Kick-off memo: laser-survey quadcopter

Our survey customers map embankments, quarries and power-line corridors. They need a four-rotor aircraft that carries a 32-channel laser scanner and that one person can bring to the site by car. We plan 40 a year.

**Payload, given.** The scanner unit weighs 1.85 kg and takes 12 V, 18 W. Its head is 103 mm across and lies level. Each side of its housing, 90 mm apart, has two M4 threads, 90 mm apart lengthwise and 11 mm different in height.

**Flight**
- Take-off mass below 25 kg, our operating class.
- Hover on 2,200 W from 44.4 V, which our chargers serve.
- 30 minutes of hover with a fifth of the charge left.
- Full thrust 100 N per rotor.
- The operator can cut the drives without relying on the flight computer.

**On site**
- Packed with its propellers on, it fits a space 900 mm long, wide and high.
- Setting out needs no tools and no more than 50 N of hand force.
- It is carried by hand, and may be snatched up with 400 N.
- It lands with up to 400 N, shared evenly by its ground contacts.
- At least 180 mm stays free under the scanner, for stubble and stones.
- The scanner sees at least 45 degrees to each side of straight down.
- Rain and dust to IP55, air up to 40 °C.

**Cost.** Aim for 12,000 euros a piece without scanner and batteries, and no more than 8,000 euros of tooling in all.

**Who makes it.** We are a small aircraft workshop with assembly and electronics benches. Our regular suppliers cover casting, machining, composite lay-up, sheet metal, plastics moulding and forming, printing, rubber, welding and circuit boards.

## Design

**What the air asks for**

I design for 22.5 kg with a parachute, so each rotor carries 55 N in hover and 100 N at full thrust. Hover power settles the propeller. Four discs of 914 mm cover 2.63 m², and the ideal power is 221^1.5 / √(2 × 1.225 × 2.63) = 1,294 W. At 59 % overall efficiency that is 2,194 W. Discs of 762 mm would need about 2,630 W.

The battery is two six-cell packs of 22 Ah in series: 44.4 V, 977 Wh, 5.2 kg. With a fifth left they give 977 × 0.8 / 2,200 = 0.355 h, or 21 minutes. Doubling them would reach 30 minutes, but at 27.7 kg and some 3,000 W. That breaks both the mass and the power limit, so the flight stays too short until the packs change.

**Getting 1.4 metres into 900 millimetres**

The motors stand on a circle of 1,430 mm, which leaves 97 mm between neighbouring propeller tips and 37 mm between tips and canopy. On a circle of 1,300 mm the blades would strike the canopy. With fixed arms the motor bells alone span 1,107 mm, so the arms must shorten or fold. A hinge outside the body would cut each tube where it carries about 38 N m, and its motor leads would flex at every fold. I let the arms slide 155 mm into the body instead. The tube stays whole, and its inner end stops 34 mm from the centre, where the four nearly meet. With the blades folded, the square is about 890 mm. A slotted foam block, still to be drawn and packed with the aircraft, will hold each folded pair of blades.

The phase leads ride with the arm and end in a plug that mates as the arm comes home. An arm left more than about 9 mm short of its stop therefore has no power.

**Holding a sliding arm**

The arm is a 30 by 1.5 mm tube of 7075. At the outer guide's face it carries 100 N × 445 mm = 44.5 N m. With a section modulus of 912 mm³ that is 49 MPa, and the tube outside the guide bends up by 3.0 mm at the motor.

Carbon tubes would save about 0.4 kg over four arms. Aluminium can simply be sawn and drilled for its pins, so cost decides.

Two guide blocks, 53 mm apart between centres, hold an acetal liner. They take 951 N and 851 N in opposite directions and pass them to two decks 44 mm apart. Across the guides' screw holes each deck is 37 mm wide net and 2.5 mm thick. If the decks share the force, the stress is 476 N × 26.5 mm / 38.5 mm³ = 328 MPa. 6061 yields at about 275 MPa, so the decks are 7075, which yields at about 500. Fatigue at the notches of the holes is still to be worked out, and may call for thicker decks.

Three things fix the arm when it is out:
- Two 4 mm dowels in a collar on the tube enter the inner guide and hold the motor upright within 0.1 degrees.
- A sprung plunger drops into the tube, so the arm cannot slide in if the clamp slackens.
- A lever squeezes the slit end of the liner. 50 N at 20 mm gives 1 N m, or roughly 1,000 N in its M5 stud.

**Direct drive and folding blades**

The motors are outrunners of 100 rpm/V, built from bought stators and magnet rings in turned housings. I estimate 2.3 N m in hover. Scaled with thrust, that is 4.2 N m at 100 N, against 3 rated and 4.4 peak, so full thrust is for short bursts only. At full voltage these propellers would ask for more than the peak, so the speed controllers are set to hold each motor to 46 A.

Each shaft runs in two 12 × 24 × 6 bearings. Spacers between the inner and between the outer rings are both 18 mm long within 0.02, so that the shaft's screw clamps rings and not balls.

A 90 g blade with its centre of mass near 200 mm pulls with 0.09 × 0.2 × 419² = 3,160 N at 4,000 rpm. It swings on a steel sleeve sunk 1.2 mm into both hub plates. Past the sleeve's 0.3 mm chamfer that gives 1,580 / (7.95 × 0.9) = 221 MPa on the plate, which 7075 takes easily.

**A weatherproof body without moulds**

At 40 a year, injection moulds for shells this size would use up the tooling money, and laid-up shells cost hours each. The lower shell, upper shell and canopy are vacuum-formed in ASA with 2 mm walls over simple plugs, then trimmed, drilled and painted.

Thin formed edges do not seal by themselves. Printed nylon rails are bonded inside the lower shell, lap the waist and carry a foam strip, 3 mm squeezed to 2. Twenty screws draw the upper shell to them.

The shell carries no flight load. Lifting goes from the handle through a folded frame under the canopy to four pillars on the upper deck. The handle is off centre, so the worst pillar takes about 190 N. In the 3 mm relief of its thumb screw that is 27 MPa.

**Legs that stay out of the picture**

Vertical legs under the 215 mm knees would put the skids 40 degrees from straight down, inside the scanner's view. Leaning the legs by 16.5 degrees moves the skids to 335 mm and opens the view to 51 degrees.

The lean makes the legs spread. 100 N on a foot acts 120 mm outside the knee, and the cross brace sits 78 mm below it, so the brace pulls with 154 N. Two M4 bolts through each end take this without relying on friction. The leg bends sideways with 9.7 N m at the brace. The skid touches the ground up to 109 mm beyond the leg, which can add 10.9 N m lengthwise. Together that is 14.6 N m, or 54 MPa in a 20 by 1 mm tube.

The joints are clamping sockets printed in nylon powder. They need no tooling, and their odd angles cost nothing extra.

**Hanging the scanner**

The scanner hangs from a plate on four pairs of silicone bushes. A bolt with a 16 mm washer runs through each pair, wider than the plate's 10 mm hole, so the payload stays on if the rubber tears. The side frames hook over two rear knobs and drop 3 mm, which frees a hand for the front pair.

**Current, heat and the stop**

The motors draw at most 4 × 46 = 184 A together. The pack plugs are rated for 150 A, 300 A peak, and two 100 A fuses lie between the packs. Each 80 A speed controller has its own 60 A fuse.

I estimate 130 W of heat in the hull. A filter fan moving 40 m³/h carries that off at about 10 K.

Two sets of transistors lie in series in the drives' return, each with its own driver. A button in the belly or the radio's own output opens both sets, so one that fails closed does not keep the drives on. Neither path passes through the flight controller. Payload leads leave through sealed glands, with a loop that lets the scanner down.

**Order of assembly and service**

1. Build the landing gear, then set the belly and the core on its posts.
2. Hang the payload mount, then tighten the saddles and hangers, which have now lined up.
3. Slide in the arms and bond their collars with the dowels home.
4. Fit the upper deck with its boards, the battery tray, the upper shell, the packs and the canopy.
5. Hook on the scanner, and fit the propellers last.

A propeller comes off whole with four screws. Two more keep the motor together without it.

**Check against the brief**

- Mass below 25 kg: met at an estimated 21.5 kg for the pieces, to be weighed with the leads. Up to the 22.5 kg I design for, 1 kg is left for leads and parachute.
- Hover on 2,200 W: missed at 22.5 kg, even in cool air. The rotors take 2,194 × (21.5 / 22.5)^1.5 = 2,050 W at 21.5 kg and 2,194 W at 22.5 kg. Air of 40 °C adds 4 %, and the scanner and electronics about 40 W, which makes 2,180 and 2,330 W. So aircraft, leads and parachute together must come under 21.6 kg, only 0.1 kg above the pieces alone, or the efficiency, so far an estimate, must reach 63 % in a hover test.
- 44.4 V: met.
- 30 minutes: missed, 22 at 21.5 kg and 21 at 22.5 kg. With about 40 W for the scanner and electronics, half an hour takes 2,240 × 0.5 / 0.8 = 1,400 Wh. So 32 Ah packs of the same size and mass must be found that still give 184 A, and the half hour must be timed in hover.
- 100 N per rotor: to be tested; short bursts only, at 4.2 N m against 4.4 peak.
- Cutting the drives: provided from the button and from the radio, to be tested with each set of transistors bridged in turn.
- 900 mm space: met as drawn, at about 890 square and 784 high, and to be checked again with the parachute, which must keep it under 900.
- No tools: met, with levers, plungers and thumb screws. 50 N of hand force: to be tested, on the O-ring's drag, the phase plugs and the pack plugs.
- 400 N on the handle: to be tested. The thumb screws take it at 27 MPa, but the printed handle and the folded frame are unproven.
- 400 N landing: the legs are met at 54 MPa against about 500 for 7075; the printed joints are to be tested.
- 180 mm under the scanner: met, 213.
- 45 degrees of view: met, 51.
- Scanner threads and supply: met. The side frames' holes match the 90 mm spacing and 11 mm step, 90 mm apart across the housing, and 12 V at 2.5 A gives 30 W for its 18.
- IP55 and 40 °C: to be tested.
- Cost and tooling: not costed; both are to be worked out against 12,000 and 8,000 euros before release. Formed shells, printed joints, sawn tubes and laser-cut decks serve both.

The main trade-offs are metal and ASA in place of lighter carbon, and no flight after the loss of a rotor. That would drop some 22 kg on anyone below, so a parachute that works without the flight controller must be added. Its place, its anchorage and its lowest useful height are to be worked out, and it may weigh only what the aircraft leaves under the hover limit.

The model below has neither the parachute, the 32 Ah packs nor the foam blocks yet. It isn't released before all are in.

design.py (build123d, millimetres) builds the pieces and their assembly, and ends with product, the parts list, where each made piece names the folder of its shop programs. Its other words: bodies: what moves as one, the first standing still; joins: how the copies of a body hold; joints: a tree, each at 0 in the pose drawn; after: joints that move first; holds_by: the pair that keeps a setting, or hand, or load; stops: copies that meet at the end of a range; cables: drawn only; order: each copy with the way it comes from, and how far; show: about six seconds of the product at work; comes_out: pulls right out; yearly: how many are made in a year; spec: the ratings, loads, sizes and flows of such a product; drives: what moves each axis; tools: tool points with their payload; balances: it walks, flies, swims or balances; tolerances: datums, sizes and fits that matter, by piece. Part 1 of 4:

FILE: design.py
"""Laser-survey quadcopter: a formed shell round a two-deck core, four sliding arms with direct-drive rotors, skid gear and a side-lying scanner."""

import functools
import math

from build123d import *


# ---------------------------------------------------------------- Sizes

ARM_Z = 530  # arm axes and the shell's waist above the ground; heights in the body and the motors count from here
MOTOR_R = 715
FOUR = (1, 2, 3, 4)
ARM_TURNS = (225, 315, 45, 135)  # front left, front right, rear right, rear left
PROP_TURNS = (131.5, 43.5, 100, 46.5)
SPINS = (1, -1, 1, -1)  # +1 turns anticlockwise, seen from above
CLEAR = {3: 3.4, 4: 4.5, 5: 5.5, 6: 6.6}
LEAD_IN = 0.4

WALL, BELLY, LEDGE, MOUTH_R = 2, -78, 72, 310
HULL_ROWS = [  # height, half sizes along X and Y, fullness (2 is an ellipse); the rear repeats the front
    (BELLY, 157, 177, 5.4), (-77, 160.5, 180.5, 5.4), (-75, 163, 183, 5.4), (-70, 166, 185.5, 5.3), (-63, 174, 187.5, 4.9),
    (-56, 189, 189.5, 4.1), (-48, 209, 192.5, 3.4), (-36, 229, 198, 2.85), (-22, 244, 204, 2.6), (-10, 251, 207, 2.6),
    (0, 253, 208, 2.6), (10, 251, 207, 2.6), (22, 243, 203, 2.65), (34, 229, 197, 2.95), (45, 210, 191, 3.6),
    (53, 192, 187.5, 4.55), (60, 180, 185.5, 5.45), (66, 175, 184.5, 6), (70, 173, 183.5, 6.2), (LEDGE, 169.5, 180.5, 6.2),
]
POD_ARC = [(170, 56), (250, 47), (MOUTH_R, 20)]  # the fairing of an arm's root: distance along the arm, radius
POD_BLEND = 16
HATCH = (286, 316, 30)  # sizes and corner of the battery opening
CANOPY, CANOPY_TOP, CANOPY_EDGE, DRAFT = (330, 356, 53), 108, 24, 3
UPSTAND, UPSTAND_TOP, UPSTAND_EDGE, UPSTAND_FOOT, UPSTAND_DRAFT = (321, 347, 48.5), 82, 5, 1, 5  # a raised rim round the opening centres the canopy and sheds water
GASKET_T, GASKET_W, GASKET_SQUEEZE = 5, 5, 1.4  # foam under the canopy's rim
FRAME, FRAME_WINDOW, FRAME_H = (118, 149), (176, 210, 20), 14  # half sizes inside the flanges: a folded frame under the roof leads the handle's and the gasket's loads to the pillars
WAIST_T, WAIST_W, WAIST_GAP = 3, 4, 2  # foam between the shell's halves, and the gap that it is squeezed to
SEAM_H, SEAM_W, SEAM_END, SEAM_LUG = 16, 7, 288, (10, 9)  # rails bonded in the lower half lap the waist from inside and carry its foam
SEAM_SCREW_Z, SEAM_TURNS, SEAM_POD_R = 10, (-20, 0, 20), 280  # the thin upper half is screwed to the rails
SEAL_WASHER_T, SEAL_WASHER_GAP = 1.5, 1.2  # silicone under the turret and the canopy's screws and over the gear's posts
GLANDS, GLAND_LEADS, LEAD_D = [(-66, -118), (66, -118)], (-2.2, 2.2), 3  # each M16 gland seals two leads
BUTTON_AT, BUTTON_L = (-132, 85), 19  # in the belly, where a hand reaches it below the rotors
FAN_AT, FILTERS_AT, AIR_D, AIR_PITCH = (0, 0), [(-100, 0), (100, 0)], 84, 82.5  # cooling air enters in the middle of the belly and leaves on both sides of it
FAN, FILTER = (96, 96, 50), (96, 96, 14)
WHIP_X, WHIP_Y, WHIP_LEAN = 45, 120, 20
SEAL_R, SEAL_D, SEAL_T = 299, 48, 5  # foam ring in each mouth

# Turret, from its sole
TURRET, TURRET_H, TURRET_EDGE = (216, 108, 44), 76, 40
NECK_X, NECK_D, NECK_H, CAP_D, CAP_Z, CAP_H = -40, 66, 136, 73, 125, 20
HANDLE, HANDLE_Z, HANDLE_KNEE, HANDLE_FOOT = (20, 18, 5), 111, -77, -136
CAP_SCREW_Z, SHELF_Z = 130, 103
TURRET_SCREWS = [(x, y) for x in (-96, 96) for y in (-30, 30)] + [(NECK_X, HANDLE_FOOT + 15)]
TURRET_INSERT = (5, 4, 8)

# Survey antenna
MAST_X, MAST_Y, MAST_D, MAST_BORE = 40, -199, 12, 6
FOOT_TOP, MAST_NUT_H, MAST_TOP, MAST_THREAD = 87, 25, 139, 10
FOOT_STUD, MAST_STUD, FOOT_BUSH = 16, 10, (14, MAST_THREAD, 18)
FOOT_SCREW_Z, FOOT_SCREW_X, COAX_Z, COAX_WAY = 64, 12, 58, 8
JACK_FLANGE, JACK_NOSE = (8, 1), (3.6, 4)  # the antenna turns on this push-on contact as it is screwed down

# The decks, guides, pillars and battery bay lie under the shell
DECK_IN, DECK_T = 22, 2.5
DECK_OUT = DECK_IN + DECK_T
LOWER_DECK, UPPER_DECK = (336, 336), (320, 336)
AIR_WINDOW = [(28, 92), (56, 92), (68, 78), (126, 78), (28, 176)]  # in the lower deck, along and across each arm
GUIDE_RS, GUIDE_T, GUIDE_SCREW_Y = (205, 258), 12, 17
STANDOFFS = [(x, y) for x in (-25, 25) for y in (-88, 88)] + [(-153, 0), (153, 0)]
SHELL_PILLARS = [(x, y) for x in (-151, 151) for y in (-80, 80)]
CANOPY_PILLARS = [(x, y) for x in (-105, 105) for y in (-138, 128)]  # uneven, so that the canopy goes on one way only
PILLAR_D, PILLAR_THREAD = 8, 12
PACK, PAD_T, STRAP_Y, STRAP_W, STRAP_T = (92, 206, 66), 5, 55, 20, 1.5
TRAY_T, TRAY_R, TRAY_H, TRAY_LIFT, TRAY_RELIEF = 1.5, 2, 20, 3, 8
TRAY_Z = DECK_OUT + TRAY_LIFT
PACK_Z = TRAY_Z + TRAY_T + PAD_T
BUFFER = (160, 18, 5)  # foam on each flange is squeezed by 1, and takes packs up to 3 wider and 5 longer
TRAY_X, TRAY_Y = PACK[0] + BUFFER[2] - 1, PACK[1] / 2 + BUFFER[2] - 1  # inside of the flanges

# Electrics
VOLTS = 44.4
ESC, ESC_R, ESC_SIDE, ESC_SCREW_X = (72, 32, 18), 130, 57, 24
FC, FC_X, FC_TRAY, FC_DAMPER_H = (44, 94, 22), 124, (44, 128, 6), 8  # beside the packs, so that its plugs lie open under the canopy
FC_DAMPERS, FC_SCREWS = [(x, y) for x in (-14, 14) for y in (-56, 56)], [(x, y) for x in (-16, 16) for y in (-40, 40)]
FC_PLUG, FC_OUTER_PLUGS, FC_INNER_PLUGS = (5, 10, 8), [(10, y) for y in range(-35, 36, 14)], [(-10, y) for y in range(-30, 31, 20)]
FC_TRAY_Z = DECK_OUT + FC_DAMPER_H
PHASE_PLUG, PHASE_PIN, PHASE_SCREW_Z = (11, 30, 15.5), (4, 9, 10), 5  # across, high, long; the pins' diameter, length and pitch
PHASE_PITCH, PHASE_D, PHASE_LOOP = 5, 3.5, 15
MOTOR_COUPLER, MOTOR_COUPLER_R = (22, 8, 32), 685
RADIO, RADIO_AT, RADIO_EARS, RADIO_HOLES = (78, 30, 15), (47, -128), (94, 30, 2), [(x, y) for x in (-43, 43) for y in (-10, 10)]  # under the canopy's frame, with its whips
BOARD, BOARD_Y, BOARD_T, POST_H = (190, 56), 140, 2, 8
BOARD_Z = DECK_IN + POST_H
POWER_HOLES = [(x, y) for x in (-52, 52) for y in (-21, 21)] + [(0, 21), (89, -21)]
REGULATOR_HOLES = [(-72, -22), (0, -22), (72, -22), (-88, 21), (88, 21)]
PACK_SOCKETS, PACK_SOCKET, PACK_PITCH, PACK_PIN = [(-28, -18), (28, -18)], (34, 17, 40), 17, 8.2
ESC_SOCKETS, ESC_SOCKET, ESC_PITCH, ESC_PIN = [(x, 12) for x in (-36, -16, 16, 36)], (16, 26, 8), 7.2, 2.7
FEED_PITCH, FEED_PIN = 3.96, 1.7  # JST VH
PLUGS = {  # each voltage has a latching family of its own, and each signal plug its own number of ways
    "Feed connector": (8, 9, 16), "Load connector": (10, 6, 17), "Board connector": (12.5, 6.5, 10), "Sense connector": (8, 5, 7), "Stop connector": (9.5, 5, 7),
}
POWER_PLUGS = {"feed a": ("Feed connector", 87, 3), "feed b": ("Feed connector", 87, -9), "sense": ("Sense connector", -77, -22), "stop": ("Stop connector", -64, 22)}
REGULATOR_PLUGS = {
    "feed a": ("Feed connector", -88, 8), "feed b": ("Feed connector", -88, -6), "5 V a": ("Board connector", -60, -20), "scanner": ("Load connector", -20, -20),
    "5 V b": ("Board connector", 20, -20), "radio": ("Load connector", 60, -20), "fan": ("Load connector", 84, -20),
}
DECK_EDGE = LOWER_DECK[1] / 2 + 8  # where leads pass the decks
COUPLER, COUPLER_AT = (14, 10, 32), (-130, -56, 55)  # the canopy's one plug, on a loop long enough to lay the canopy aside
COAX_COUPLER, COAX_COUPLER_AT = (4.5, 24), (72, -152, COAX_Z)  # slim enough to pass down the mast; it frees the upper shell

TUBE_D, TUBE_WALL, TUBE_IN, TUBE_OUT = 30, 1.5, 189, 742
TUBE_LEAD_L, TUBE_LEAD_ANGLE = 2, 15  # the inner end's lead-in for the O-ring
STROKE = 155
LINER_D, LINER_TAIL, COLLAR_END, BEAD_W, SLIT = 34, 33.8, 336, 2, 2
LINER_BORE, LINER_SLIT, RING_GROOVE = 30.25, 26, (32.5, 2, 16)  # the O-ring's groove: diameter, width, far side
BUNG, BUNG_SLIT, BUNG_R = (28.8, 4), 0.4, 203  # slit silicone plug round the motor's leads in each tube
STOP_D, STOP_W, STOP_BAR = 41, GUIDE_RS[0] - TUBE_IN, (52, 18)
STOP_DOWEL, STOP_DOWEL_X, STOP_DOWEL_HOLE, STOP_DOWEL_SINK = (4, 24), 21.5, 4.07, 5.2  # the collar's two dowels run into the inner guide, and hold the motor upright within 0.1 degrees
DOWEL_GRIP = 0.02  # a pressed dowel's hole is reamed this much under size
LINER_KEY_D = 4.1  # a set screw keys the liner to its guide
KEY_R, KEY_Z, KEY_SLOT = TUBE_IN + STOP_W / 2, 20, 7.3
COLLAR_BORE, COLLAR_W, LEVER_T, LEVER_H, LEVER_HUB, LOCK_SLEEVE = 32.4, 14, 6, 17, 5, 15
LEVER_TURN, LOCK_PITCH = 720, 0.8  # two turns free an arm; the slit closes by 1 before the liner grips, but both are drawn unsqueezed
PLUNGER_R, PLUNGER_POST = COLLAR_END - COLLAR_W / 2, (0, 24, 12)  # an index plunger drops into the tube when the arm is fully out
PLUNGER_PIN, PLUNGER_HOLE, PLUNGER_STROKE = 4, 4.5, 4
PLUNGER_CATCH = 5.5  # the tube's hole, with room for the liner to grow in the sun
MOUNT_L, MOUNT_W, MOUNT_TOP, MOUNT_GAP, MOUNT_SEAT = 54, 48, 19, 0.5, -7
MOUNT_SCREWS = [(x, y) for x in (-18, 18) for y in (-19, 19)]
DOWEL_X = -22

# Split rings: bore, outside, width, screw, the screw's distance from the axis, the ears' half width
COLLAR = (COLLAR_BORE, 38, COLLAR_W, 5, 22, 7)
SADDLE = (20.1, 27, 16, 3, 14, 6)
HANGER = (12.1, 18, 14, 3, 10, 6)

# Motors: profiles are (diameter, height)
BELL_D, BEARING_D, BEARING_W, SHAFT_D, PILOT_D = 96, 24, 6, 12, 10
BEARING_ZS, CLIP_T = (25.5, 49.5), 1.2
BEARING_SEAT, SHAFT_SEAT, SHAFT_END = BEARING_D - 0.01, SHAFT_D - 0.01, BEARING_ZS[0] + 0.5  # outer rings are pressed; the shaft ends short, so that its screw clamps the inner rings
LIP_Z, STATOR_Z, STATOR_BORE, MAGNET_Z, MAGNET_H, YOKE_D = BEARING_ZS[1] + BEARING_W, 35, 40, 33, 24, 93
FLANGE_Z, BELL_TOP = 62, 66
BASE_NECK = [(38.5, 57), (STATOR_BORE - 0.05, 56.2), (STATOR_BORE - 0.05, STATOR_Z), (46, STATOR_Z), (46, 29.5), (BELL_D - 1, 29.5), (BELL_D, 29), (BELL_D, 26)]
BASE_FOOT = [(61, MOUNT_TOP), (62, MOUNT_TOP + 0.5), (62, 25), (BELL_D - 2, 25), (BELL_D, 26)]
BASE_BORE = [(BEARING_D + 1, MOUNT_TOP), (BEARING_SEAT, MOUNT_TOP + 1), (BEARING_SEAT, LIP_Z), (21, LIP_Z), (21, 57)]
CLIP_GROOVE = (25.2, 1.3)
BELL_SEAMS, BELL_SEAM = (35, 57.5), (BELL_D - 0.6, 0.9)  # the two lines round the bell
SLEEVE, SLEEVE_R, SLEEVE_WALL = (13, 5.5), 40, 0.8  # over the leads, from the base into the tube
BELL_OUTSIDE = [(56, BELL_TOP), (88, 64.5), (BELL_D - 2, 62.5), (BELL_D, 60.5), (BELL_D, 30.5)]
BELL_INSIDE = [(YOKE_D + 0.65, 30.5), (YOKE_D + 0.05, 31), (YOKE_D + 0.05, MAGNET_Z + MAGNET_H), (89, MAGNET_Z + MAGNET_H), (89, 60), (74, 61), (74, FLANGE_Z)]
SHAFT_LOW = [(SHAFT_D - 1, SHAFT_END), (SHAFT_SEAT, SHAFT_END + 1), (SHAFT_SEAT, LIP_Z), (15, LIP_Z), (15, 57.5), (31, 57.5), (32, 58), (32, FLANGE_Z)]
SHAFT_HIGH = [(PILOT_D - 1, 70), (PILOT_D - 0.03, 69.4), (PILOT_D - 0.03, FLANGE_Z), (32, FLANGE_Z)]
BASE_VENTS, BELL_VENTS = (38.5, 11, 32), (28.5, 11, 24)  # six arcs each: radius, width, degrees
HUB_SCREW_R, PIVOT_X, HUB_LOWER_T, HUB_UPPER_T, ROOT_T, WASHER_T = 11.5, 28, 8, 6.5, 8, 1
BELL_SINK = (6.5, 2)  # two screws, sunk under the hub, hold the bell on the shaft's flange while the propeller is off
PIVOT_D, PIVOT_SEAT, WAVE_GAP = 8, 1.2, 0.7  # a blade swings on a sleeve that is sunk in both hub plates, and a wave washer presses it between its thrust washers
BLADE_Z = BELL_TOP + HUB_LOWER_T + WASHER_T + ROOT_T / 2
PIVOT_L = ROOT_T + 2 * WASHER_T + WAVE_GAP
HUB_TOP = BELL_TOP + HUB_LOWER_T + PIVOT_L + HUB_UPPER_T
BLADE_NECK = [(34, 9.5, 0, -9.5, 0, 7), (45, 9.5, 0, -9.5, 0, 7), (62, 12, 3, -14, -4, 7), (80, 15, 5, -22, -9, 6), (98, 18, 7, -36, -14, 6)]  # radius, leading edge and its height, trailing edge and its height, thickness
BLADE_SPAN = [BLADE_NECK[-1], (151, 20, 7, -34, -11, 5), (227, 19, 5, -31, -8, 4), (304, 16, 3, -28, -6, 4), (380, 12, 0, -26, -6, 3), (435, 7, -2, -24, -6, 2), (457, -2, -4, -21, -6, 2)]
FOLD = (-120, 120)
SHANK, BOSS_H = (18, 20), 7  # at each end of its fold, a blade's flat shank meets the boss that the hub's screws are sunk in

GEAR_D, GEAR_WALL, SOCKET_D, SOCKET_PLAY = 20, 1, 26, 0.25
LEG_Y, KNEE_X, TOP_Z, BRACE_Z, SKID_Z, LEG_LEAN = 150, 215, 420, 342, 14, 16.5
LEG_SPAN = (TOP_Z - SKID_Z) / math.cos(math.radians(LEG_LEAN))
BRACE_X, SKID_X = (KNEE_X + (TOP_Z - z) * math.tan(math.radians(LEG_LEAN)) for z in (BRACE_Z, SKID_Z))
LEG_L, LEG_START, TOP_TUBE_L, CROSS_BRACE_L, SIDE_BRACE_L, SKID_L = 390, 20, 386, 442, 266, 470
POST_X, TIP_Y = 122, 203
BRACE_BOLTS_IN, BRACE_BOLT_SEAT, BRACE_BOLT_HOLE = (8, 22), 14, 4.2  # two bolts through each end of the cross braces take the legs' spread
LUG_W, LUG_R, LUG_OUT = 13, 4, 4.5

# Payload, from the ground
RAIL_D, RAIL_WALL, RAIL_X, RAIL_Z, RAIL_L = 12, 1, 70, 397, 364
HANGER_Y, HANGER_DROP, SENSOR_Y, SENSOR_T = 50, 14, -120, 8
DAMPER, DAMPER_SPIGOT = (16, 10), (10, 1.2)  # the plate lies between two bushes, and rests on the lower one
DAMPER_SLEEVE, DAMPER_WASHER = (6, 4.2, 22), (16, 4.3, 1.5)  # a bolt runs through both, and its washer is wider than the plate's hole
PLATE_Z = RAIL_Z - HANGER_DROP - DAMPER[1] - DECK_T
HEAD, HEAD_Z, HEAD_SCREW_Y = (90, 64, 12), 323, 20
COLUMN_D, COLUMN_BORE, COLUMN_SCREW_R = 38, 20, 14.5
COLUMN_L = PLATE_Z - HEAD_Z - HEAD[2]
SCANNER_Z, SCANNER_Y = 266, -31  # axis, and the back of the head
FRAME_FEET = [(-14, 294), (76, 283)]
HOOK = 3  # the scanner drops this far onto the rear knobs, and hangs there while the front ones go in


# ---------------------------------------------------------------- Helpers

BOTTOM = (Align.CENTER, Align.CENTER, Align.MIN)
TOP = (Align.CENTER, Align.CENTER, Align.MAX)
FLIP = Rot(180, 0, 0)
SQUARE = Rot(0, 0, -45)  # a shell has its arms along X and Y; this turns what is given in the body's axes to the shell's


def spin(profile, mode=Mode.ADD):
    """Revolves a closed run of (diameter, height) about Z."""
    with BuildSketch(Plane.XZ) as section:
        Polygon(*[(d / 2, z) for d, z in dict.fromkeys(profile)], align=None)
    revolve(section.sketch, axis=Axis.Z, mode=mode)


def holes(places, d, depth, z=0):
    """Holes that run down from z, at points or along the -Z of locations."""
    with Locations(*[p if isinstance(p, Location) else Pos(*p, z) for p in places]):
        Cylinder(d / 2, depth, align=TOP, mode=Mode.SUBTRACT)


def tapped(places, d, depth, z=0):
    """Blind tapped holes: the thread, and the tap drill's run below it."""
    holes(places, d, depth, z)
    holes(places, TAP_DRILL[d], depth + TAP_RUN, z)


def led_bore(d, length, at=(0, 0)):
    """A through bore along Z with a lead-in at each end."""
    with Locations(at):
        Cylinder(d / 2, length, align=BOTTOM, mode=Mode.SUBTRACT)
        with Locations(Pos(0, 0, 0), Pos(0, 0, length) * FLIP):
            Cone(d / 2 + LEAD_IN, d / 2, LEAD_IN, align=BOTTOM, mode=Mode.SUBTRACT)


def ring_of(r, count=4, start=45):
    return [(r * math.cos(t := math.radians(start + 360 * k / count)), r * math.sin(t)) for k in range(count)]


def on_arms(points):
    """Points given along and across one arm, repeated on all four."""
    return [tuple((Rot(0, 0, turn) * Pos(*p)).position)[:2] for turn in ARM_TURNS for p in points]


def make_ring(outside, bore, length):
    with BuildPart() as ring:
        Cylinder(outside / 2, length, align=BOTTOM)
        Hole(bore / 2)
    return ring.part


TAP_DRILL, TAP_RUN = {3: 2.5, 4: 3.3, 5: 4.2, 6: 5}, 2
GEAR_POSTS = [(x, y) for x in (-POST_X, POST_X) for y in (-LEG_Y, LEG_Y)]
GUIDE_SCREWS = on_arms([(r + GUIDE_T / 2, y) for r in GUIDE_RS for y in (-GUIDE_SCREW_Y, GUIDE_SCREW_Y)])
ESC_PLACES = [Rot(0, 0, turn) * Pos(ESC_R, ESC_SIDE, -DECK_IN) for turn in ARM_TURNS]
ESC_SCREWS = on_arms([(ESC_R + x, ESC_SIDE) for x in (-ESC_SCREW_X, ESC_SCREW_X)])
FC_POSTS = [(FC_X + x, y) for x, y in FC_DAMPERS]
BOARD_POSTS = [(x, BOARD_Y + y) for x, y in POWER_HOLES] + [(-x, -BOARD_Y - y) for x, y in REGULATOR_HOLES]
RADIO_POSTS = [(RADIO_AT[0] + x, RADIO_AT[1] + y) for x, y in RADIO_HOLES]
AIR_CORNERS = [(x * AIR_PITCH / 2, y * AIR_PITCH / 2) for x in (-1, 1) for y in (-1, 1)]
AIR_SCREWS = [(x + u, y + v) for x, y in (FAN_AT, *FILTERS_AT) for u, v in AIR_CORNERS]
CLINCH_HOLE = 4.2


# ---------------------------------------------------------------- Shell

def hull(wall):
    """The hull, lofted through its level sections; with a wall, its inside."""
    count, rings = 48, []
    for z, a, b, n in HULL_ROWS:
        ways = [(math.cos(t := 2 * math.pi * k / count), math.sin(t)) for k in range(count)]
        rings.append([Vector(a * c, b * s).rotate(Axis.Z, -45) * (abs(c) ** n + abs(s) ** n) ** (-1 / n) + Vector(0, 0, z) for c, s in ways])
    sections = []
    for i, ring in enumerate(rings):
        if 0 < i < len(rings) - 1:
            rises = [(above - p).normalized() + (p - below).normalized() for below, p, above in zip(*rings[i - 1:i + 2])]
            outward = [(ring[(k + 1) % count] - ring[k - 1]).cross(rise).normalized() for k, rise in enumerate(rises)]
        else:
            outward = [Vector(0, 0, 1 if i else -1)] * count
        points = [p - way * wall for p, way in zip(ring, outward)]
        sections.append(Wire([Edge.make_spline(points, periodic=True, parameters=list(range(count + 1)))]))
    return Solid.make_loft(sections)


def pod(wall):
    """The fairing of one arm root, along X."""
    with BuildPart() as fairing:
        with BuildSketch(Plane.XZ):
            with BuildLine(mode=Mode.PRIVATE):
                arc = ThreePointArc(*POD_ARC)
            with Locations(arc.arc_center):
                Circle(arc.radius - wall)
            with Locations((POD_ARC[0][0], 0)):
                Rectangle(MOUTH_R - POD_ARC[0][0], 100, align=Align.MIN, mode=Mode.INTERSECT)
        revolve(axis=Axis.X)
    return fairing.part


@functools.cache
def fuselage(wall):
    """Hull and pods blended into one body, between belly and ledge."""
    with BuildPart() as body:
        add(hull(wall))
        with PolarLocations(0, 4):
            add(pod(wall))
        fillet([e for e in body.edges().filter_by(GeomType.BSPLINE) if 250 < e.length < 450], POD_BLEND + wall)
    return body.part


def upstand(wall):
    """The raised rim that the battery opening is cut in; with a wall, its inside."""
    with BuildPart() as rim:
        with BuildSketch(Plane.XY.offset(LEDGE - wall)):
            add(SQUARE * RectangleRounded(UPSTAND[0] - 2 * wall, UPSTAND[1] - 2 * wall, UPSTAND[2] - wall, mode=Mode.PRIVATE))
        extrude(amount=UPSTAND_TOP - LEDGE, taper=UPSTAND_DRAFT)
        fillet(rim.faces().sort_by(Axis.Z)[-1].edges(), UPSTAND_EDGE - wall)
    return rim.part


def half_body(wall, keep):
    if keep == Keep.BOTTOM:
        return fuselage(wall).split(Plane.XY.offset(-WAIST_GAP / 2), keep)
    with BuildPart() as body:
        add(fuselage(wall).split(Plane.XY.offset(WAIST_GAP / 2), keep))
        add(upstand(wall))
        ledge = body.faces().filter_by(Plane.XY).sort_by(Axis.Z)[-2]
        fillet(ledge.inner_wires()[0].edges(), UPSTAND_FOOT + wall)
    return body.part


def half_shell(keep):
    """The wall between the body and its inside, above or below the waist; it is open at the waist and the four mouths."""
    outside, inside = (half_body(wall, keep).faces() for wall in (0, WALL))
    is_open = lambda face: face.geom_type == GeomType.PLANE and abs(face.center().Z) < DECK_IN
    rims = [rim for face in outside.filter_by(is_open) for rim in face.cut(*inside.filter_by(is_open)).faces()]
    return Solid(Shell([face for face in outside + inside if not is_open(face)] + rims)).fix()


FOOT_HOLES = [(MAST_X - FOOT_SCREW_X, FOOT_SCREW_Z, 3.2), (MAST_X, COAX_Z, COAX_WAY), (MAST_X + FOOT_SCREW_X, FOOT_SCREW_Z, 3.2)]  # x, z, diameter
FRONT_WALL = -184.4  # outside of the hull at the foot's screws
BELLY_HOLES = [(GEAR_POSTS, 9.5), ([BUTTON_AT], 12.2), (GLANDS, 16.5), (AIR_SCREWS, CLEAR[4])]
CANOPY_HOLES = [(CANOPY_PILLARS + TURRET_SCREWS, CLEAR[4]), ([(-WHIP_X, WHIP_Y), (WHIP_X, WHIP_Y)], 6.2), ([(NECK_X, HANDLE_FOOT)], 7.2)]


@functools.cache
def seam_screws(side):
    """Where the screws of one stretch of the waist bear on the shell, in its axes; side is +1 for the right flank and -1 for the rear."""
    rays = [Axis((0, 0, SEAM_SCREW_Z), Vector(1, 0, 0).rotate(Axis.Z, turn - 45 * side)) for turn in SEAM_TURNS]
    rays += [Axis((SEAM_POD_R, 0, SEAM_SCREW_Z), (0, -side, 0)), Axis((0, -side * SEAM_POD_R, SEAM_SCREW_Z), (1, 0, 0))]
    hits = [max(fuselage(0).find_intersection_points(ray), key=lambda hit: hit[0].dot(ray.direction)) for ray in rays]
    return [Plane(point, z_dir=normal).location for point, normal in hits]


HALF_TURNS = [Rot(0, 0, 0), Rot(0, 0, 180)]
SEAM_SCREWS = [turn * at for side in (1, -1) for turn in HALF_TURNS for at in seam_screws(side)]


def hatch_outline():
    with BuildSketch() as opening:
        with Locations(SQUARE):
            RectangleRounded(*HATCH)
    return opening.sketch


def make_upper_shell():
    with BuildPart() as shell:
        add(half_shell(Keep.TOP))
        extrude(Pos(0, 0, UPSTAND_TOP) * hatch_outline(), -2 * WALL, mode=Mode.SUBTRACT)
        holes([SQUARE * Pos(*p, UPSTAND_TOP) for p in SHELL_PILLARS], CLEAR[4], WALL + 1)
        holes([at * Pos(0, 0, 1) for at in SEAM_SCREWS], CLEAR[3], WALL + 2)
        for x, z, d in FOOT_HOLES:
            holes([SQUARE * Pos(x, FRONT_WALL - 4, z) * Rot(90, 0, 0)], d, 10)
    return shell.part


def make_lower_shell():
    with BuildPart() as shell:
        add(half_shell(Keep.BOTTOM))
        for places, d in BELLY_HOLES + [([FAN_AT, *FILTERS_AT], AIR_D)]:
            holes([SQUARE * Pos(*p, BELLY + 2 * WALL) for p in places], d, 3 * WALL)
    return shell.part


CANOPY_RIM = LEDGE + GASKET_T - GASKET_SQUEEZE


def canopy_body(wall, skirt=0):
    """The canopy as a solid, from its rim up; with a wall, its inside."""
    spread = skirt * math.tan(math.radians(DRAFT)) - wall
    with BuildPart() as body:
        with BuildSketch(Plane.XY.offset(-skirt)):
            RectangleRounded(CANOPY[0] + 2 * spread, CANOPY[1] + 2 * spread, CANOPY[2] + spread)
        extrude(amount=CANOPY_TOP - CANOPY_RIM - wall + skirt, taper=DRAFT)
        fillet(body.faces().sort_by(Axis.Z)[-1].edges(), CANOPY_EDGE - wall)
    return body.part


def make_canopy():
    with BuildPart() as canopy:
        add(canopy_body(0))
        add(canopy_body(WALL, 1), mode=Mode.SUBTRACT)
        for places, d in CANOPY_HOLES:
            holes(places, d, 2 * WALL, CANOPY_TOP - CANOPY_RIM)
    return canopy.part


def make_canopy_gasket():
    with BuildPart() as gasket:
        with BuildSketch():
            RectangleRounded(CANOPY[0] + 3.2, CANOPY[1] + 3.2, CANOPY[2] + 1.6)
            offset(amount=-GASKET_W, mode=Mode.SUBTRACT)
        extrude(amount=GASKET_T)
    return gasket.part


def make_mouth_seal():
    return make_ring(SEAL_D, LINER_TAIL - 1.5, SEAL_T)


def waist_strip(side, near, far, end):
    """A strip inside the waist's outline from one pod to the next, between two depths, in the shell's axes."""
    rim = max(half_body(0, Keep.BOTTOM).faces().filter_by(Plane.XY), key=lambda face: face.center().Z).outer_wire()
    along = [(rim @ (k / 200), rim % (k / 200)) for k in range(200)]
    along = sorted(((p, way) for p, way in along if 0 < p.X < MOUTH_R - 0.5 and 0 < -side * p.Y < MOUTH_R - 0.5), key=lambda item: abs(item[0].Y) / item[0].X)
    inward = [(p - Vector(0, 0, p.Z), Vector(way.Y, -way.X) * math.copysign(1, p.Y * way.X - p.X * way.Y)) for p, way in along]
    with BuildSketch() as strip:
        with BuildLine():
            outer, inner = (Spline(*[p + way * depth for p, way in inward]) for depth in (near, far))
            Line(outer @ 0, inner @ 0)
            Line(outer @ 1, inner @ 1)
        make_face()
        Rectangle(2 * end, 2 * end, mode=Mode.INTERSECT)
    return strip.sketch


def make_waist_gasket(side):
    with BuildPart() as gasket:
        with BuildSketch():
            add(waist_strip(side, 0.2, WAIST_W, SEAL_R + SEAL_T - 1))
            with PolarLocations(SEAL_R, 4):
                Rectangle(20, SEAL_D - 3, align=(Align.MIN, Align.CENTER), mode=Mode.SUBTRACT)
        extrude(amount=WAIST_T, dir=(0, 0, 1))
    return gasket.part


def make_flank_gasket():
    return make_waist_gasket(1)


def make_end_gasket():
    return make_waist_gasket(-1)


SEAM_INSERT_L = 5
SEAM_LIE = {1: Rot(0, 0, -15), -1: Rot(0, 0, 15)}  # a rail lies slantwise in the powder bed


def make_seam_rail(side):
    """It follows the shell's inside, with a groove for the foam and a lug for each screw's insert."""
    lie, (lug_d, lug_l) = SEAM_LIE[side], SEAM_LUG
    screws = [lie * at for at in seam_screws(side)]
    with BuildPart() as rail:
        extrude(lie * waist_strip(side, 0, SEAM_W, SEAM_END), SEAM_H / 2, both=True)
        with Locations(*screws):
            Cylinder(lug_d / 2, lug_l, align=TOP)
        add(lie * fuselage(WALL), mode=Mode.INTERSECT)
        extrude(lie * Pos(0, 0, -WAIST_GAP / 2) * waist_strip(side, 0, WAIST_W + 0.2, SEAM_END + 2), WAIST_T, dir=(0, 0, 1), mode=Mode.SUBTRACT)
        holes(screws, CLEAR[3], lug_l)
        holes([at * Pos(0, 0, -lug_l) * FLIP for at in screws], 4, SEAM_INSERT_L)
    return rail.part


def make_flank_rail():
    return make_seam_rail(1)


def make_end_rail():
    return make_seam_rail(-1)


# ---------------------------------------------------------------- Turret and antenna

def rounded_path(points, radius):
    with BuildLine() as path:
        FilletPolyline(*points, radius=radius)
    return path.wire()


def turret_body(wall):
    with BuildPart() as body:
        with BuildSketch():
            RectangleRounded(TURRET[0] - 2 * wall, TURRET[1] - 2 * wall, TURRET[2] - wall)
        extrude(amount=TURRET_H - wall)
        fillet(body.faces().sort_by(Axis.Z)[-1].edges(), TURRET_EDGE - wall)
        with Locations((NECK_X, 0, 0)):
            Cylinder(NECK_D / 2 - 2 * wall, NECK_H, align=BOTTOM)
    return body.part


HANDLE_PATH = [(NECK_X, -NECK_D / 2 + 3, HANDLE_Z), (NECK_X, HANDLE_KNEE, HANDLE_Z), (NECK_X, HANDLE_FOOT, 8), (NECK_X, HANDLE_FOOT, 0)]
CAP_SCREW_PLACES = [Pos(NECK_X, 0, CAP_SCREW_Z) * Rot(0, 0, turn) * Pos(CAP_D / 2 - 1.5, 0, 0) * Rot(0, 90, 0) for turn in (30, 150)]
LANYARD_TURN = 145


def handle_foot():
    with BuildSketch() as sole:
        with Locations((NECK_X, HANDLE_FOOT + 8.2)):
            RectangleRounded(HANDLE[0] + 4, 36, 5)
    return sole.sketch


def make_turret_gasket():
    with BuildPart() as gasket:
        with BuildSketch():
            RectangleRounded(*TURRET)
            offset(amount=-11, mode=Mode.SUBTRACT)
        extrude(amount=SEAL_WASHER_T)
        holes(TURRET_SCREWS[:4], CLEAR[4], SEAL_WASHER_T, SEAL_WASHER_T)
    return gasket.part


def make_handle_gasket():
    with BuildPart() as gasket:
        extrude(handle_foot(), SEAL_WASHER_T)
        holes(TURRET_SCREWS[4:], CLEAR[4], SEAL_WASHER_T, SEAL_WASHER_T)
        holes([(NECK_X, HANDLE_FOOT)], 7, SEAL_WASHER_T, SEAL_WASHER_T)
    return gasket.part


def make_turret():
    path = rounded_path(HANDLE_PATH, 16)
    start = Plane(path @ 0, x_dir=(1, 0, 0), z_dir=path % 0)
    with BuildPart() as turret:
        add(turret_body(0))
        with BuildSketch(start):
            RectangleRounded(*HANDLE)
        sweep(path=path)
        extrude(handle_foot(), 13)
        add(turret_body(WALL), mode=Mode.SUBTRACT)
        with Locations((NECK_X, 0, SHELF_Z)):  # shelf for the navigation receiver
            Cylinder(NECK_D / 2 - 1, WALL, align=TOP)
            Cylinder(12, WALL, align=TOP, mode=Mode.SUBTRACT)
        with Locations(*TURRET_SCREWS[:4]):
            Cylinder(5.5, 14, align=BOTTOM)
        with Locations(*[at * Pos(0, 0, -4) for at in CAP_SCREW_PLACES]):
            Cylinder(4, 5.4, align=TOP)
        for d, depth in (TURRET_INSERT[::2], (CLEAR[4], 10)):
            holes([Pos(*p) * FLIP for p in TURRET_SCREWS], d, depth)
        holes(CAP_SCREW_PLACES, 2.3, 11)
        with BuildSketch(start.offset(-3)):  # the receiver's cable runs down inside the handle
            Circle(3.5)
        sweep(path=rounded_path([start.offset(-3).origin, *HANDLE_PATH[1:]], 16), mode=Mode.SUBTRACT)
    return turret.part


def make_cap_gasket():
    return make_ring(NECK_D, NECK_D - 4 * WALL, SEAL_WASHER_T)


def make_turret_cap():
    seat = NECK_H - CAP_Z + SEAL_WASHER_GAP
    with BuildPart() as cap:
        Cylinder(CAP_D / 2, CAP_H, align=BOTTOM)
        fillet(cap.edges().sort_by(Axis.Z)[-1], 12)
        spin([(0, 0), (NECK_D + 0.5, 0), (NECK_D + 0.5, seat), (NECK_D - 8, seat), (NECK_D - 22, CAP_H - 3), (0, CAP_H - 3)], Mode.SUBTRACT)
        for at in CAP_SCREW_PLACES:
            at = Pos(-NECK_X, 0, -CAP_Z) * at
            holes([at], 3.2, 4)
            holes([at * FLIP], 6, 3)
    return cap.part


FOOT_COAX = [(MAST_X, MAST_Y, FOOT_TOP), (MAST_X, MAST_Y, COAX_Z), (MAST_X, FRONT_WALL + 2, COAX_Z)]
FOOT_SCREW_PLACES = [Pos(x, FRONT_WALL + WALL, z) * Rot(-90, 0, 0) for x, z, _ in FOOT_HOLES[::2]]


def make_antenna_foot():
    """In the body's axes; its back lies on the hull's front wall."""
    back, front = FRONT_WALL + WALL, MAST_Y - 11
    with BuildPart() as foot:
        with BuildSketch(Plane.YZ.offset(MAST_X)) as side:
            Polygon((back, FOOT_SCREW_Z + 4), (back, 33), (front, 38), (front, FOOT_SCREW_Z + 4), align=None)
            fillet(side.vertices().group_by(Axis.X)[0], 5)
        extrude(amount=18, both=True)
        with Locations((MAST_X, MAST_Y, FOOT_SCREW_Z)):
            Cylinder(10, FOOT_TOP - FOOT_SCREW_Z, align=BOTTOM)
        with Locations(Pos(MAST_X, MAST_Y - 3, 48) * Rot(0, 90, 0)):  # the side bosses
            Cylinder(6, 46)
        add(SQUARE.inverse() * fuselage(0), mode=Mode.SUBTRACT)
        holes([(MAST_X, MAST_Y)], FOOT_BUSH[0], FOOT_BUSH[2], FOOT_TOP)
        holes(FOOT_SCREW_PLACES, 2.3, 14)
        with BuildSketch(Plane(FOOT_COAX[0])):
            Circle(COAX_WAY / 2)
        sweep(path=rounded_path(FOOT_COAX, 10), mode=Mode.SUBTRACT)
    return foot.part


MAST_L = MAST_TOP - FOOT_TOP
MAST_LOW = [(MAST_THREAD - 1.4, -FOOT_STUD), (MAST_THREAD, 0.7 - FOOT_STUD), (MAST_THREAD, 0), (17, 0), (18, 0.5), (18, MAST_NUT_H - 1)]
MAST_HIGH = [(MAST_THREAD - 1.4, MAST_L + MAST_STUD), (MAST_THREAD, MAST_L + MAST_STUD - 0.7), (MAST_THREAD, MAST_L), (MAST_D, MAST_L), (MAST_D, MAST_NUT_H), (16, MAST_NUT_H), (18, MAST_NUT_H - 1)]
MAST_RELIEF = (8.5, 2)  # diameter and width of the thread reliefs


def make_mast():
    with BuildPart() as mast:
        spin([(MAST_BORE, -FOOT_STUD), *MAST_LOW, *MAST_HIGH[::-1], (MAST_BORE, MAST_L + MAST_STUD)])
        d, w = MAST_RELIEF
        for z in (-w, MAST_L):
            spin([(d, z), (MAST_THREAD + 1, z), (MAST_THREAD + 1, z + w), (d, z + w)], Mode.SUBTRACT)
    return mast.part


THUMB_HEAD, THUMB_L = [(15, 6), (16, 5.5), (16, 0.5), (15, 0)], 12
THUMB_RELIEF = (3, 1.5)


def make_thumb_screw():
    d, w = THUMB_RELIEF
    with BuildPart() as screw:
        spin([(0, THUMB_HEAD[0][1]), *THUMB_HEAD, (d, 0), (d, -w), (4, -w), (4, 0.5 - THUMB_L), (3, -THUMB_L), (0, -THUMB_L)])
    return screw.part


# ---------------------------------------------------------------- Core

def deck_outline(size):
    """A deck's plan: a rectangle with a tongue along each arm, and the holes that both decks have."""
    with BuildSketch() as plan:
        RectangleRounded(*size, 20)
        with PolarLocations(0, 2, start_angle=45, angular_range=180):
            RectangleRounded(2 * (GUIDE_RS[1] + GUIDE_T + 2), 2 * DECK_IN + 2, 3)
        with Locations(*GUIDE_SCREWS, *STANDOFFS):
            Circle(CLEAR[4] / 2, mode=Mode.SUBTRACT)
    return plan.sketch


def windows(corners, radius, turns=(0, 180)):
    """Rounded windows that lighten a deck, given by the corners of one side of the X axis."""
    with BuildSketch() as one:
        Polygon(*[(x, -y) for x, y in corners], *corners[::-1], align=None)
        fillet(one.vertices(), radius)
    return [Rot(0, 0, turn) * one.sketch for turn in turns]


def make_lower_deck():
    """The fan blows up through its middle; the air runs out along the speed controllers' fins and down through its windows."""
    with BuildSketch() as window:
        Polygon(*AIR_WINDOW, align=None)
        fillet(window.vertices(), 5)
    with BuildPart() as deck:
        with BuildSketch():
            add(deck_outline(LOWER_DECK))
            Circle(FAN[0] / 2, mode=Mode.SUBTRACT)
            with PolarLocations(0, 4, start_angle=45):
                add(window.sketch, mode=Mode.SUBTRACT)
            with PolarLocations(128, 4, start_angle=45):
                SlotOverall(100, 36, mode=Mode.SUBTRACT)
            for places, d in ((GEAR_POSTS, 5), (ESC_SCREWS, 3)):
                with Locations(*places):
                    Circle(CLEAR[d] / 2, mode=Mode.SUBTRACT)
        extrude(amount=DECK_T)
    return deck.part


def make_upper_deck():
    with BuildPart() as deck:
        with BuildSketch():
            add(deck_outline(UPPER_DECK))
            add(windows([(42, 18), (94, 70)], 8) + windows([(40, 16), (76, 52)], 8, (90, 270)) + windows([(106, 44), (142, 44)], 8), mode=Mode.SUBTRACT)
            with GridLocations(52, 256, 2, 2):
                RectangleRounded(36, 52, 8, mode=Mode.SUBTRACT)
            with PolarLocations(KEY_R - STROKE / 2, 4, start_angle=45):  # key slots: they lead the arms' dowels to their holes and end the stroke
                SlotCenterToCenter(STROKE, KEY_SLOT, mode=Mode.SUBTRACT)
            for places, d in ((SHELL_PILLARS + CANOPY_PILLARS, CLEAR[4]), (FC_POSTS, CLEAR[3]), (BOARD_POSTS, CLINCH_HOLE), (GEAR_POSTS, 10)):  # the last let the gear's bolts and their key through
                with Locations(*places):
                    Circle(d / 2, mode=Mode.SUBTRACT)
        extrude(amount=DECK_T)
    return deck.part


def guide_outline(width=2 * DECK_IN + 2):
    with BuildSketch() as outline:
        RectangleRounded(width, 2 * DECK_IN, 1)
    return outline.sketch


GUIDE_TAPS = [Pos(x, side * DECK_IN, GUIDE_T / 2) * Rot(-90 * side, 0, 0) for x in (-GUIDE_SCREW_Y, GUIDE_SCREW_Y) for side in (-1, 1)]
GUIDE_THREAD, PHASE_THREAD = 9.5, 6
STOP_DOWELS = [(-STOP_DOWEL_X, 0), (STOP_DOWEL_X, 0)]
LINER_KEY = Pos(0, DECK_IN, GUIDE_T / 2) * Rot(-90, 0, 0)
PHASE_TAPS = [Pos(STOP_BAR[0] / 2, y, GUIDE_T / 2) * Rot(0, 90, 0) for y in (-PHASE_SCREW_Z, PHASE_SCREW_Z)]  # the same in the stop guide and the stop collar


def make_arm_guide():
    with BuildPart() as guide:
        extrude(guide_outline(), GUIDE_T)
        led_bore(LINER_D, GUIDE_T)
        tapped(GUIDE_TAPS, 4, GUIDE_THREAD)
    return guide.part


def make_stop_guide():
    """The inner guide: it takes the arm's dowels, and carries the liner's key and the phase socket."""
    with BuildPart() as guide:
        extrude(guide_outline(STOP_BAR[0]), GUIDE_T)
        led_bore(LINER_D, GUIDE_T)
        tapped(GUIDE_TAPS, 4, GUIDE_THREAD)
        tapped(PHASE_TAPS, 3, PHASE_THREAD)
        holes([LINER_KEY], 4, DECK_IN)
        with Locations(*[Pos(*p) * FLIP for p in STOP_DOWELS]):
            CounterSinkHole(STOP_DOWEL_HOLE / 2, STOP_DOWEL_SINK / 2, counter_sink_angle=90)
    return guide.part


FRAME_Z = CANOPY_TOP - WALL - TRAY_T  # the underside of the canopy's frame
PILLAR_LENGTHS = {"Deck standoff": 2 * DECK_IN, "Shell pillar": UPSTAND_TOP - WALL - DECK_OUT, "Canopy pillar": FRAME_Z - DECK_OUT}


def make_pillar(length):
    with BuildPart() as pillar:
        Cylinder(PILLAR_D / 2, length, align=BOTTOM)
        chamfer(pillar.edges().filter_by(GeomType.CIRCLE), LEAD_IN)
        tapped([Pos(0, 0, length), FLIP], 4, PILLAR_THREAD)
    return pillar.part


def make_deck_standoff():
    return make_pillar(PILLAR_LENGTHS["Deck standoff"])


def make_shell_pillar():
    return make_pillar(PILLAR_LENGTHS["Shell pillar"])


def make_canopy_pillar():
    return make_pillar(PILLAR_LENGTHS["Canopy pillar"])


SPACER_D, SPIGOT_D, SPIGOT_L = 14, 9, WALL + SEAL_WASHER_GAP
SPACER_L = -DECK_OUT - BELLY + SEAL_WASHER_GAP
SPIGOT = [(SPIGOT_D - 2 * LEAD_IN, 0), (SPIGOT_D, LEAD_IN), (SPIGOT_D, SPIGOT_L), (SPACER_D, SPIGOT_L)]


def make_gear_spacer():
    """Its spigot passes the belly and stands on the gear's post, so that the bolt clamps metal and the shell lies in silicone."""
    with BuildPart() as spacer:
        spin([(CLEAR[5], 0), *SPIGOT, (SPACER_D, SPACER_L), (CLEAR[5], SPACER_L)])
    return spacer.part


TRAY_SCREWS = STANDOFFS[:4]


def pan_sides(x, y):
    """Each flange's turn, distance and half length."""
    return [(0, x, y), (90, y, x), (180, x, y), (270, y, x)]


def fold_pan(floor, x, y, height):
    """A floor with four flanges folded up from it; x and y are its half sizes inside them."""
    outer = TRAY_R + TRAY_T
    extrude(floor, TRAY_T)
    for turn, reach, half in pan_sides(x, y):
        with BuildSketch(Plane.XZ.rotated((0, 0, turn))) as flange:
            with Locations((reach - TRAY_R, outer)):
                Circle(outer)
                Circle(TRAY_R, mode=Mode.SUBTRACT)
                Rectangle(outer, outer, align=(Align.MIN, Align.MAX), mode=Mode.INTERSECT)
            with Locations((reach, outer)):
                Rectangle(TRAY_T, height - outer, align=Align.MIN)
        extrude(flange.sketch, half - TRAY_RELIEF, both=True)


def make_battery_tray():
    with BuildPart() as tray:
        fold_pan(tray_floor(), TRAY_X, TRAY_Y, TRAY_H)
    return tray.part


def tray_floor():
    with BuildSketch() as floor:
        RectangleRounded(2 * (TRAY_X - TRAY_R), 2 * (TRAY_Y - TRAY_R), 2)
        with GridLocations(PACK[0], 62, 2, 2):
            RectangleRounded(62, 48, 8, mode=Mode.SUBTRACT)
        with Locations(*TRAY_SCREWS):
            Circle(CLEAR[4] / 2, mode=Mode.SUBTRACT)
    return floor.sketch


def make_battery_pad():
    with BuildPart() as pad:
        with BuildSketch():
            RectangleRounded(2 * (TRAY_X - BUFFER[2] - 1), 2 * (TRAY_Y - BUFFER[2] - 1), 6)
            with Locations(*TRAY_SCREWS):
                Circle(5, mode=Mode.SUBTRACT)
        extrude(amount=PAD_T)
    return pad.part


def make_battery_buffer():
    return rounded_box(BUFFER, 3)


def upturned(points):
    """The canopy's frame hangs with its flanges down."""
    return [(x, -y) for x, y in points]


def frame_floor():
    with BuildSketch() as floor:
        RectangleRounded(2 * (FRAME[0] - TRAY_R), 2 * (FRAME[1] - TRAY_R), 2)
        RectangleRounded(*FRAME_WINDOW, mode=Mode.SUBTRACT)
        for places, d in CANOPY_HOLES:
            with Locations(*upturned(places)):
                Circle(d / 2, mode=Mode.SUBTRACT)
    return floor.sketch


def make_canopy_frame():
    with BuildPart() as frame:
        fold_pan(frame_floor(), *FRAME, FRAME_H)
        holes(upturned(RADIO_POSTS), CLINCH_HOLE, TRAY_T, TRAY_T)
    return frame.part


def make_controller_tray():
    with BuildPart() as tray:
        with BuildSketch():
            RectangleRounded(*FC_TRAY)
            RectangleRounded(28, 60, 6, mode=Mode.SUBTRACT)
            with Locations(*FC_DAMPERS, *FC_SCREWS):
                Circle(CLEAR[3] / 2, mode=Mode.SUBTRACT)
        extrude(amount=DECK_T)
    return tray.part


def make_board(screws, plugs, sockets=()):
    feeds = [at for piece, *at in plugs.values() if piece == "Feed connector"]
    with BuildPart() as board:
        with BuildSketch():
            RectangleRounded(*BOARD, 3)
            with Locations(*screws):
                Circle(1.6, mode=Mode.SUBTRACT)
            for places, pitch, d in [(feeds, FEED_PITCH, FEED_PIN), *sockets]:
                with Locations(*[(x + side * pitch / 2, y) for x, y in places for side in (-1, 1)]):
                    Circle(d / 2, mode=Mode.SUBTRACT)
        extrude(amount=BOARD_T)
    return board.part


def make_power_board():
    return make_board(POWER_HOLES, POWER_PLUGS, [(PACK_SOCKETS, PACK_PITCH, PACK_PIN), (ESC_SOCKETS, ESC_PITCH, ESC_PIN)])


def make_regulator_board():
    return make_board(REGULATOR_HOLES, REGULATOR_PLUGS)


# ---------------------------------------------------------------- Arms

MOUNT_DOWEL_R = MOTOR_R + DOWEL_X
TUBE_HOLES = [(Pos(KEY_R, 0, TUBE_D / 2), 4.1), (Pos(MOUNT_DOWEL_R, 0, TUBE_D / 2), 3.1), (Pos(PLUNGER_R, -TUBE_D / 2, 0) * Rot(90, 0, 0), PLUNGER_CATCH)]

TUBE_LEAD = TUBE_LEAD_L * math.tan(math.radians(TUBE_LEAD_ANGLE))


def make_arm_tube():
    """Along X, from the body's centre."""
    with BuildPart() as tube:
        with BuildSketch(Plane.YZ.offset(TUBE_IN)):
            Circle(TUBE_D / 2)
            Circle(TUBE_D / 2 - TUBE_WALL, mode=Mode.SUBTRACT)
        extrude(amount=TUBE_OUT - TUBE_IN)
        inner_end = tube.faces().sort_by(Axis.X)[0]
        chamfer(inner_end.outer_wire().edges(), TUBE_LEAD, TUBE_LEAD_L, reference=inner_end)
        for at, d in TUBE_HOLES:
            holes([at], d, 4)
    return tube.part


BUSH_BORE, BUSH_L = 24.5, 5.5
BUSH_D = TUBE_D - 2 * TUBE_WALL - 0.3
BUSH_OUTSIDE = [(BUSH_D - 0.7, -BUSH_L), (BUSH_D, 0.5 - BUSH_L), (BUSH_D, 0), (TUBE_D, 0), (TUBE_D, 1.5)]


def make_tube_bush():
    """Guards the motor's leads at the tube's open ends."""
    with BuildPart() as bush:
        spin([(BUSH_BORE, -BUSH_L), *BUSH_OUTSIDE, (BUSH_BORE + 2 * LEAD_IN, 1.5), (BUSH_BORE, 1.5 - LEAD_IN)])
    return bush.part


PHASES = (-PHASE_PITCH, 0, PHASE_PITCH)


def make_tube_bung():
    with BuildPart() as bung:
        Cylinder(BUNG[0] / 2, BUNG[1], align=BOTTOM)
        holes([(0, y) for y in PHASES], PHASE_D, BUNG[1], BUNG[1])
        with Locations((0, PHASES[0])):
            Box(BUNG_SLIT, BUNG[0], BUNG[1], align=(Align.CENTER, Align.MIN, Align.MIN), mode=Mode.SUBTRACT)
    return bung.part


LINER_L, LINER_SPAN = COLLAR_END + BEAD_W - GUIDE_RS[0], GUIDE_RS[1] - GUIDE_RS[0]
LINER_SEAT, LINER_BELLY = LINER_D + 0.08, 36  # pressed into the guides, which hold its belly between them
LINER_LOW = [(LINER_D - 0.8, 0), (LINER_SEAT, 0.8), (LINER_SEAT, GUIDE_T), (LINER_BELLY, GUIDE_T)]
LINER_HIGH = [(COLLAR_BORE - 0.2, LINER_L), (LINER_TAIL, LINER_L - 1.4), (LINER_TAIL, LINER_SPAN + GUIDE_T + 2), (LINER_SEAT, LINER_SPAN + GUIDE_T), (LINER_SEAT, LINER_SPAN), (LINER_BELLY, LINER_SPAN)]
COLLAR_SEAT = (COLLAR_BORE - 0.04, LINER_L - BEAD_W - COLLAR_W, LINER_L - BEAD_W)  # diameter, from, to: the collar snaps in behind the bead
LINER_HOLES = [(LINER_KEY * Pos(0, 0, LINER_BELLY / 2 - DECK_IN), LINER_KEY_D), (Pos(-LINER_BELLY / 2, 0, PLUNGER_R - GUIDE_RS[0]) * Rot(0, -90, 0), PLUNGER_HOLE)]


def make_guide_liner():
    with BuildPart() as liner:
        spin([(0, 0), *LINER_LOW, *LINER_HIGH[::-1], (0, LINER_L)])
        led_bore(LINER_BORE, LINER_L)
        d, start, end = COLLAR_SEAT
        spin([(d, start), (LINER_BELLY, start), (LINER_BELLY, end), (d, end)], Mode.SUBTRACT)
        holes([(0, 0)], *RING_GROOVE)
        for at, d in LINER_HOLES:
            holes([at], d, 5)
        with BuildSketch(Plane.XZ):
            with Locations((0, LINER_L)):
                SlotOverall(2 * LINER_SLIT, SLIT, rotation=90)
        extrude(amount=LINER_D, both=True, mode=Mode.SUBTRACT)
    return liner.part


def ring_outline(ring, post=None):
    """A split ring's outline: its ears toward +Y; post is a foot's (turn from +X, length, width)."""
    _, outside, _, screw, out, ear = ring
    with BuildSketch() as outline:
        Circle(outside / 2)
        RectangleRounded(2 * ear, out + screw + 1, 2, align=(Align.CENTER, Align.MIN))
        if post:
            with Locations(Rot(0, 0, post[0])):
                RectangleRounded(post[1], post[2], 1, align=(Align.MIN, Align.CENTER))
        fillet([v for v in outline.vertices() if abs(math.hypot(v.X, v.Y) - outside / 2) < 0.01 and abs(v.Y) > 0.01], 3.5)
    return outline.sketch


def ring_screw(ring):
    """Where a split ring's screw bears; its shank points to +X."""
    _, _, width, _, out, ear = ring
    return Pos(-ear, out, width / 2) * Rot(0, -90, 0)


SPOT_FACE = {3: 6, 5: 10}


def make_split_ring(ring, post=None, post_thread=None):
    bore, outside, width, screw, _, ear = ring
    with BuildPart() as clamp:
        extrude(ring_outline(ring, post), width)
        led_bore(bore, width)
        Box(SLIT, outside, width, align=(Align.CENTER, Align.MIN, Align.MIN), mode=Mode.SUBTRACT)
        holes([ring_screw(ring) * FLIP], SPOT_FACE[screw], outside)
        holes([ring_screw(ring)], CLEAR[screw], ear)
        holes([ring_screw(ring)], screw, outside)
        if post:
            holes([post_end(ring, post)], post_thread, post[1])
    return clamp.part


def post_end(ring, post):
    return Rot(0, 0, post[0]) * Pos(post[1], 0, ring[2] / 2) * Rot(0, 90, 0)


def make_arm_collar():
    return make_split_ring(COLLAR, PLUNGER_POST, 6)


def lever_outline():
    with BuildSketch() as outline:
        Circle(LEVER_HUB)
        with BuildLine(mode=Mode.PRIVATE) as arm:
            FilletPolyline((0, 0), (0, LEVER_H), (11, LEVER_H), radius=6)
        SlotArc(arm.wire(), 6)
        fillet([v for v in outline.vertices() if abs(math.hypot(v.X, v.Y) - LEVER_HUB) < 0.01 and v.Y > 1], 3)
    return outline.sketch


def make_lock_lever():
    with BuildPart() as lever:
        extrude(lever_outline(), LEVER_T)
        holes([(0, 0)], 5, LEVER_T, LEVER_T)
    return lever.part


def stop_outline():
    with BuildSketch() as outline:
        Circle(STOP_D / 2)
        RectangleRounded(*STOP_BAR, 1)
        fillet([v for v in outline.vertices() if abs(math.hypot(v.X, v.Y) - STOP_D / 2) < 0.01 and abs(v.Y) > 0.01], 3.5)
        split(bisect_by=Plane.XZ.offset(-KEY_Z))
    return outline.sketch


STOP_BORE = TUBE_D + 0.1
STOP_KEY = Pos(0, KEY_Z, STOP_W / 2) * Rot(-90, 0, 0)


def make_stop_collar():
    with BuildPart() as collar:
        extrude(stop_outline(), STOP_W)
        led_bore(STOP_BORE, STOP_W)
        holes([STOP_KEY], 4, KEY_Z)
        tapped(PHASE_TAPS, 3, PHASE_THREAD)
        holes(STOP_DOWELS, STOP_DOWEL[0] - DOWEL_GRIP, STOP_W, STOP_W)
    return collar.part


def mount_outline(upper, seat=TUBE_D):
    """The motor saddle (upper) or its cap, across the tube."""
    with BuildSketch() as outline:
        if upper:
            with Locations((0, MOUNT_GAP)):
                RectangleRounded(MOUNT_W, MOUNT_TOP - MOUNT_GAP, 1.5, align=(Align.CENTER, Align.MIN))
        else:
            side = [(MOUNT_W / 2, -MOUNT_GAP), (MOUNT_W / 2, MOUNT_SEAT - 2), (6, -TUBE_D / 2 - 3)]
            Polygon(*[(-x, y) for x, y in side], *side[::-1], align=None)
            fillet(outline.vertices().group_by(Axis.Y)[1], 4)
            fillet(outline.vertices().group_by(Axis.Y)[0], 18)
        Circle(seat / 2, mode=Mode.SUBTRACT)
    return outline.sketch


MOUNT_HOLES = [Pos(y, MOUNT_SEAT, MOUNT_L / 2 + x) * Rot(90, 0, 0) for x, y in MOUNT_SCREWS]
MOUNT_DOWEL = Pos(0, MOUNT_TOP, MOUNT_L / 2 + DOWEL_X) * Rot(-90, 0, 0)


def make_motor_saddle():
    with BuildPart() as saddle:
        extrude(mount_outline(True), MOUNT_L)
        holes(MOUNT_HOLES, CLEAR[4], MOUNT_W)
        holes([MOUNT_DOWEL], 3 - DOWEL_GRIP, MOUNT_TOP)
    return saddle.part


def make_motor_cap():
    with BuildPart() as cap:
        extrude(mount_outline(False), MOUNT_L)
        holes(MOUNT_HOLES, CLEAR[4], MOUNT_W)
        holes([at * FLIP for at in MOUNT_HOLES], 8, MOUNT_W)
    return cap.part


# ---------------------------------------------------------------- Motors and propellers

def vents(size):
    r, width, angle = size
    with BuildSketch() as slots:
        with PolarLocations(0, 6):
            SlotArc(Edge.make_circle(r, start_angle=-angle / 2, end_angle=angle / 2), width)
    return slots.sketch


def make_motor_base():
    d, w = CLIP_GROOVE
    with BuildPart() as base:
        spin([*BASE_FOOT, *BASE_NECK[::-1], *BASE_BORE[::-1]])
        holes([(0, 0)], d, w, BEARING_ZS[0])
        extrude(vents(BASE_VENTS), STATOR_Z, mode=Mode.SUBTRACT)
        holes(MOUNT_SCREWS, 4, STATOR_Z, STATOR_Z)
    return base.part


HUB_SCREWS, BELL_SCREWS = ring_of(HUB_SCREW_R, start=0), ring_of(HUB_SCREW_R, 2)


def make_motor_bell():
    with BuildPart() as bell:
        spin([(PILOT_D, BELL_TOP), *BELL_OUTSIDE, *BELL_INSIDE, (PILOT_D + 1, FLANGE_Z), (PILOT_D, FLANGE_Z + 0.5)])
        d, w = BELL_SEAM
        for z in BELL_SEAMS:
            spin([(d, z - w), (BELL_D + 1, z - w), (BELL_D + 1, z), (d, z)], Mode.SUBTRACT)
        extrude(vents(BELL_VENTS), BELL_TOP, mode=Mode.SUBTRACT)
        holes(HUB_SCREWS + BELL_SCREWS, CLEAR[3], BELL_TOP - FLANGE_Z, BELL_TOP)
        holes(BELL_SCREWS, *BELL_SINK, BELL_TOP)
    return bell.part
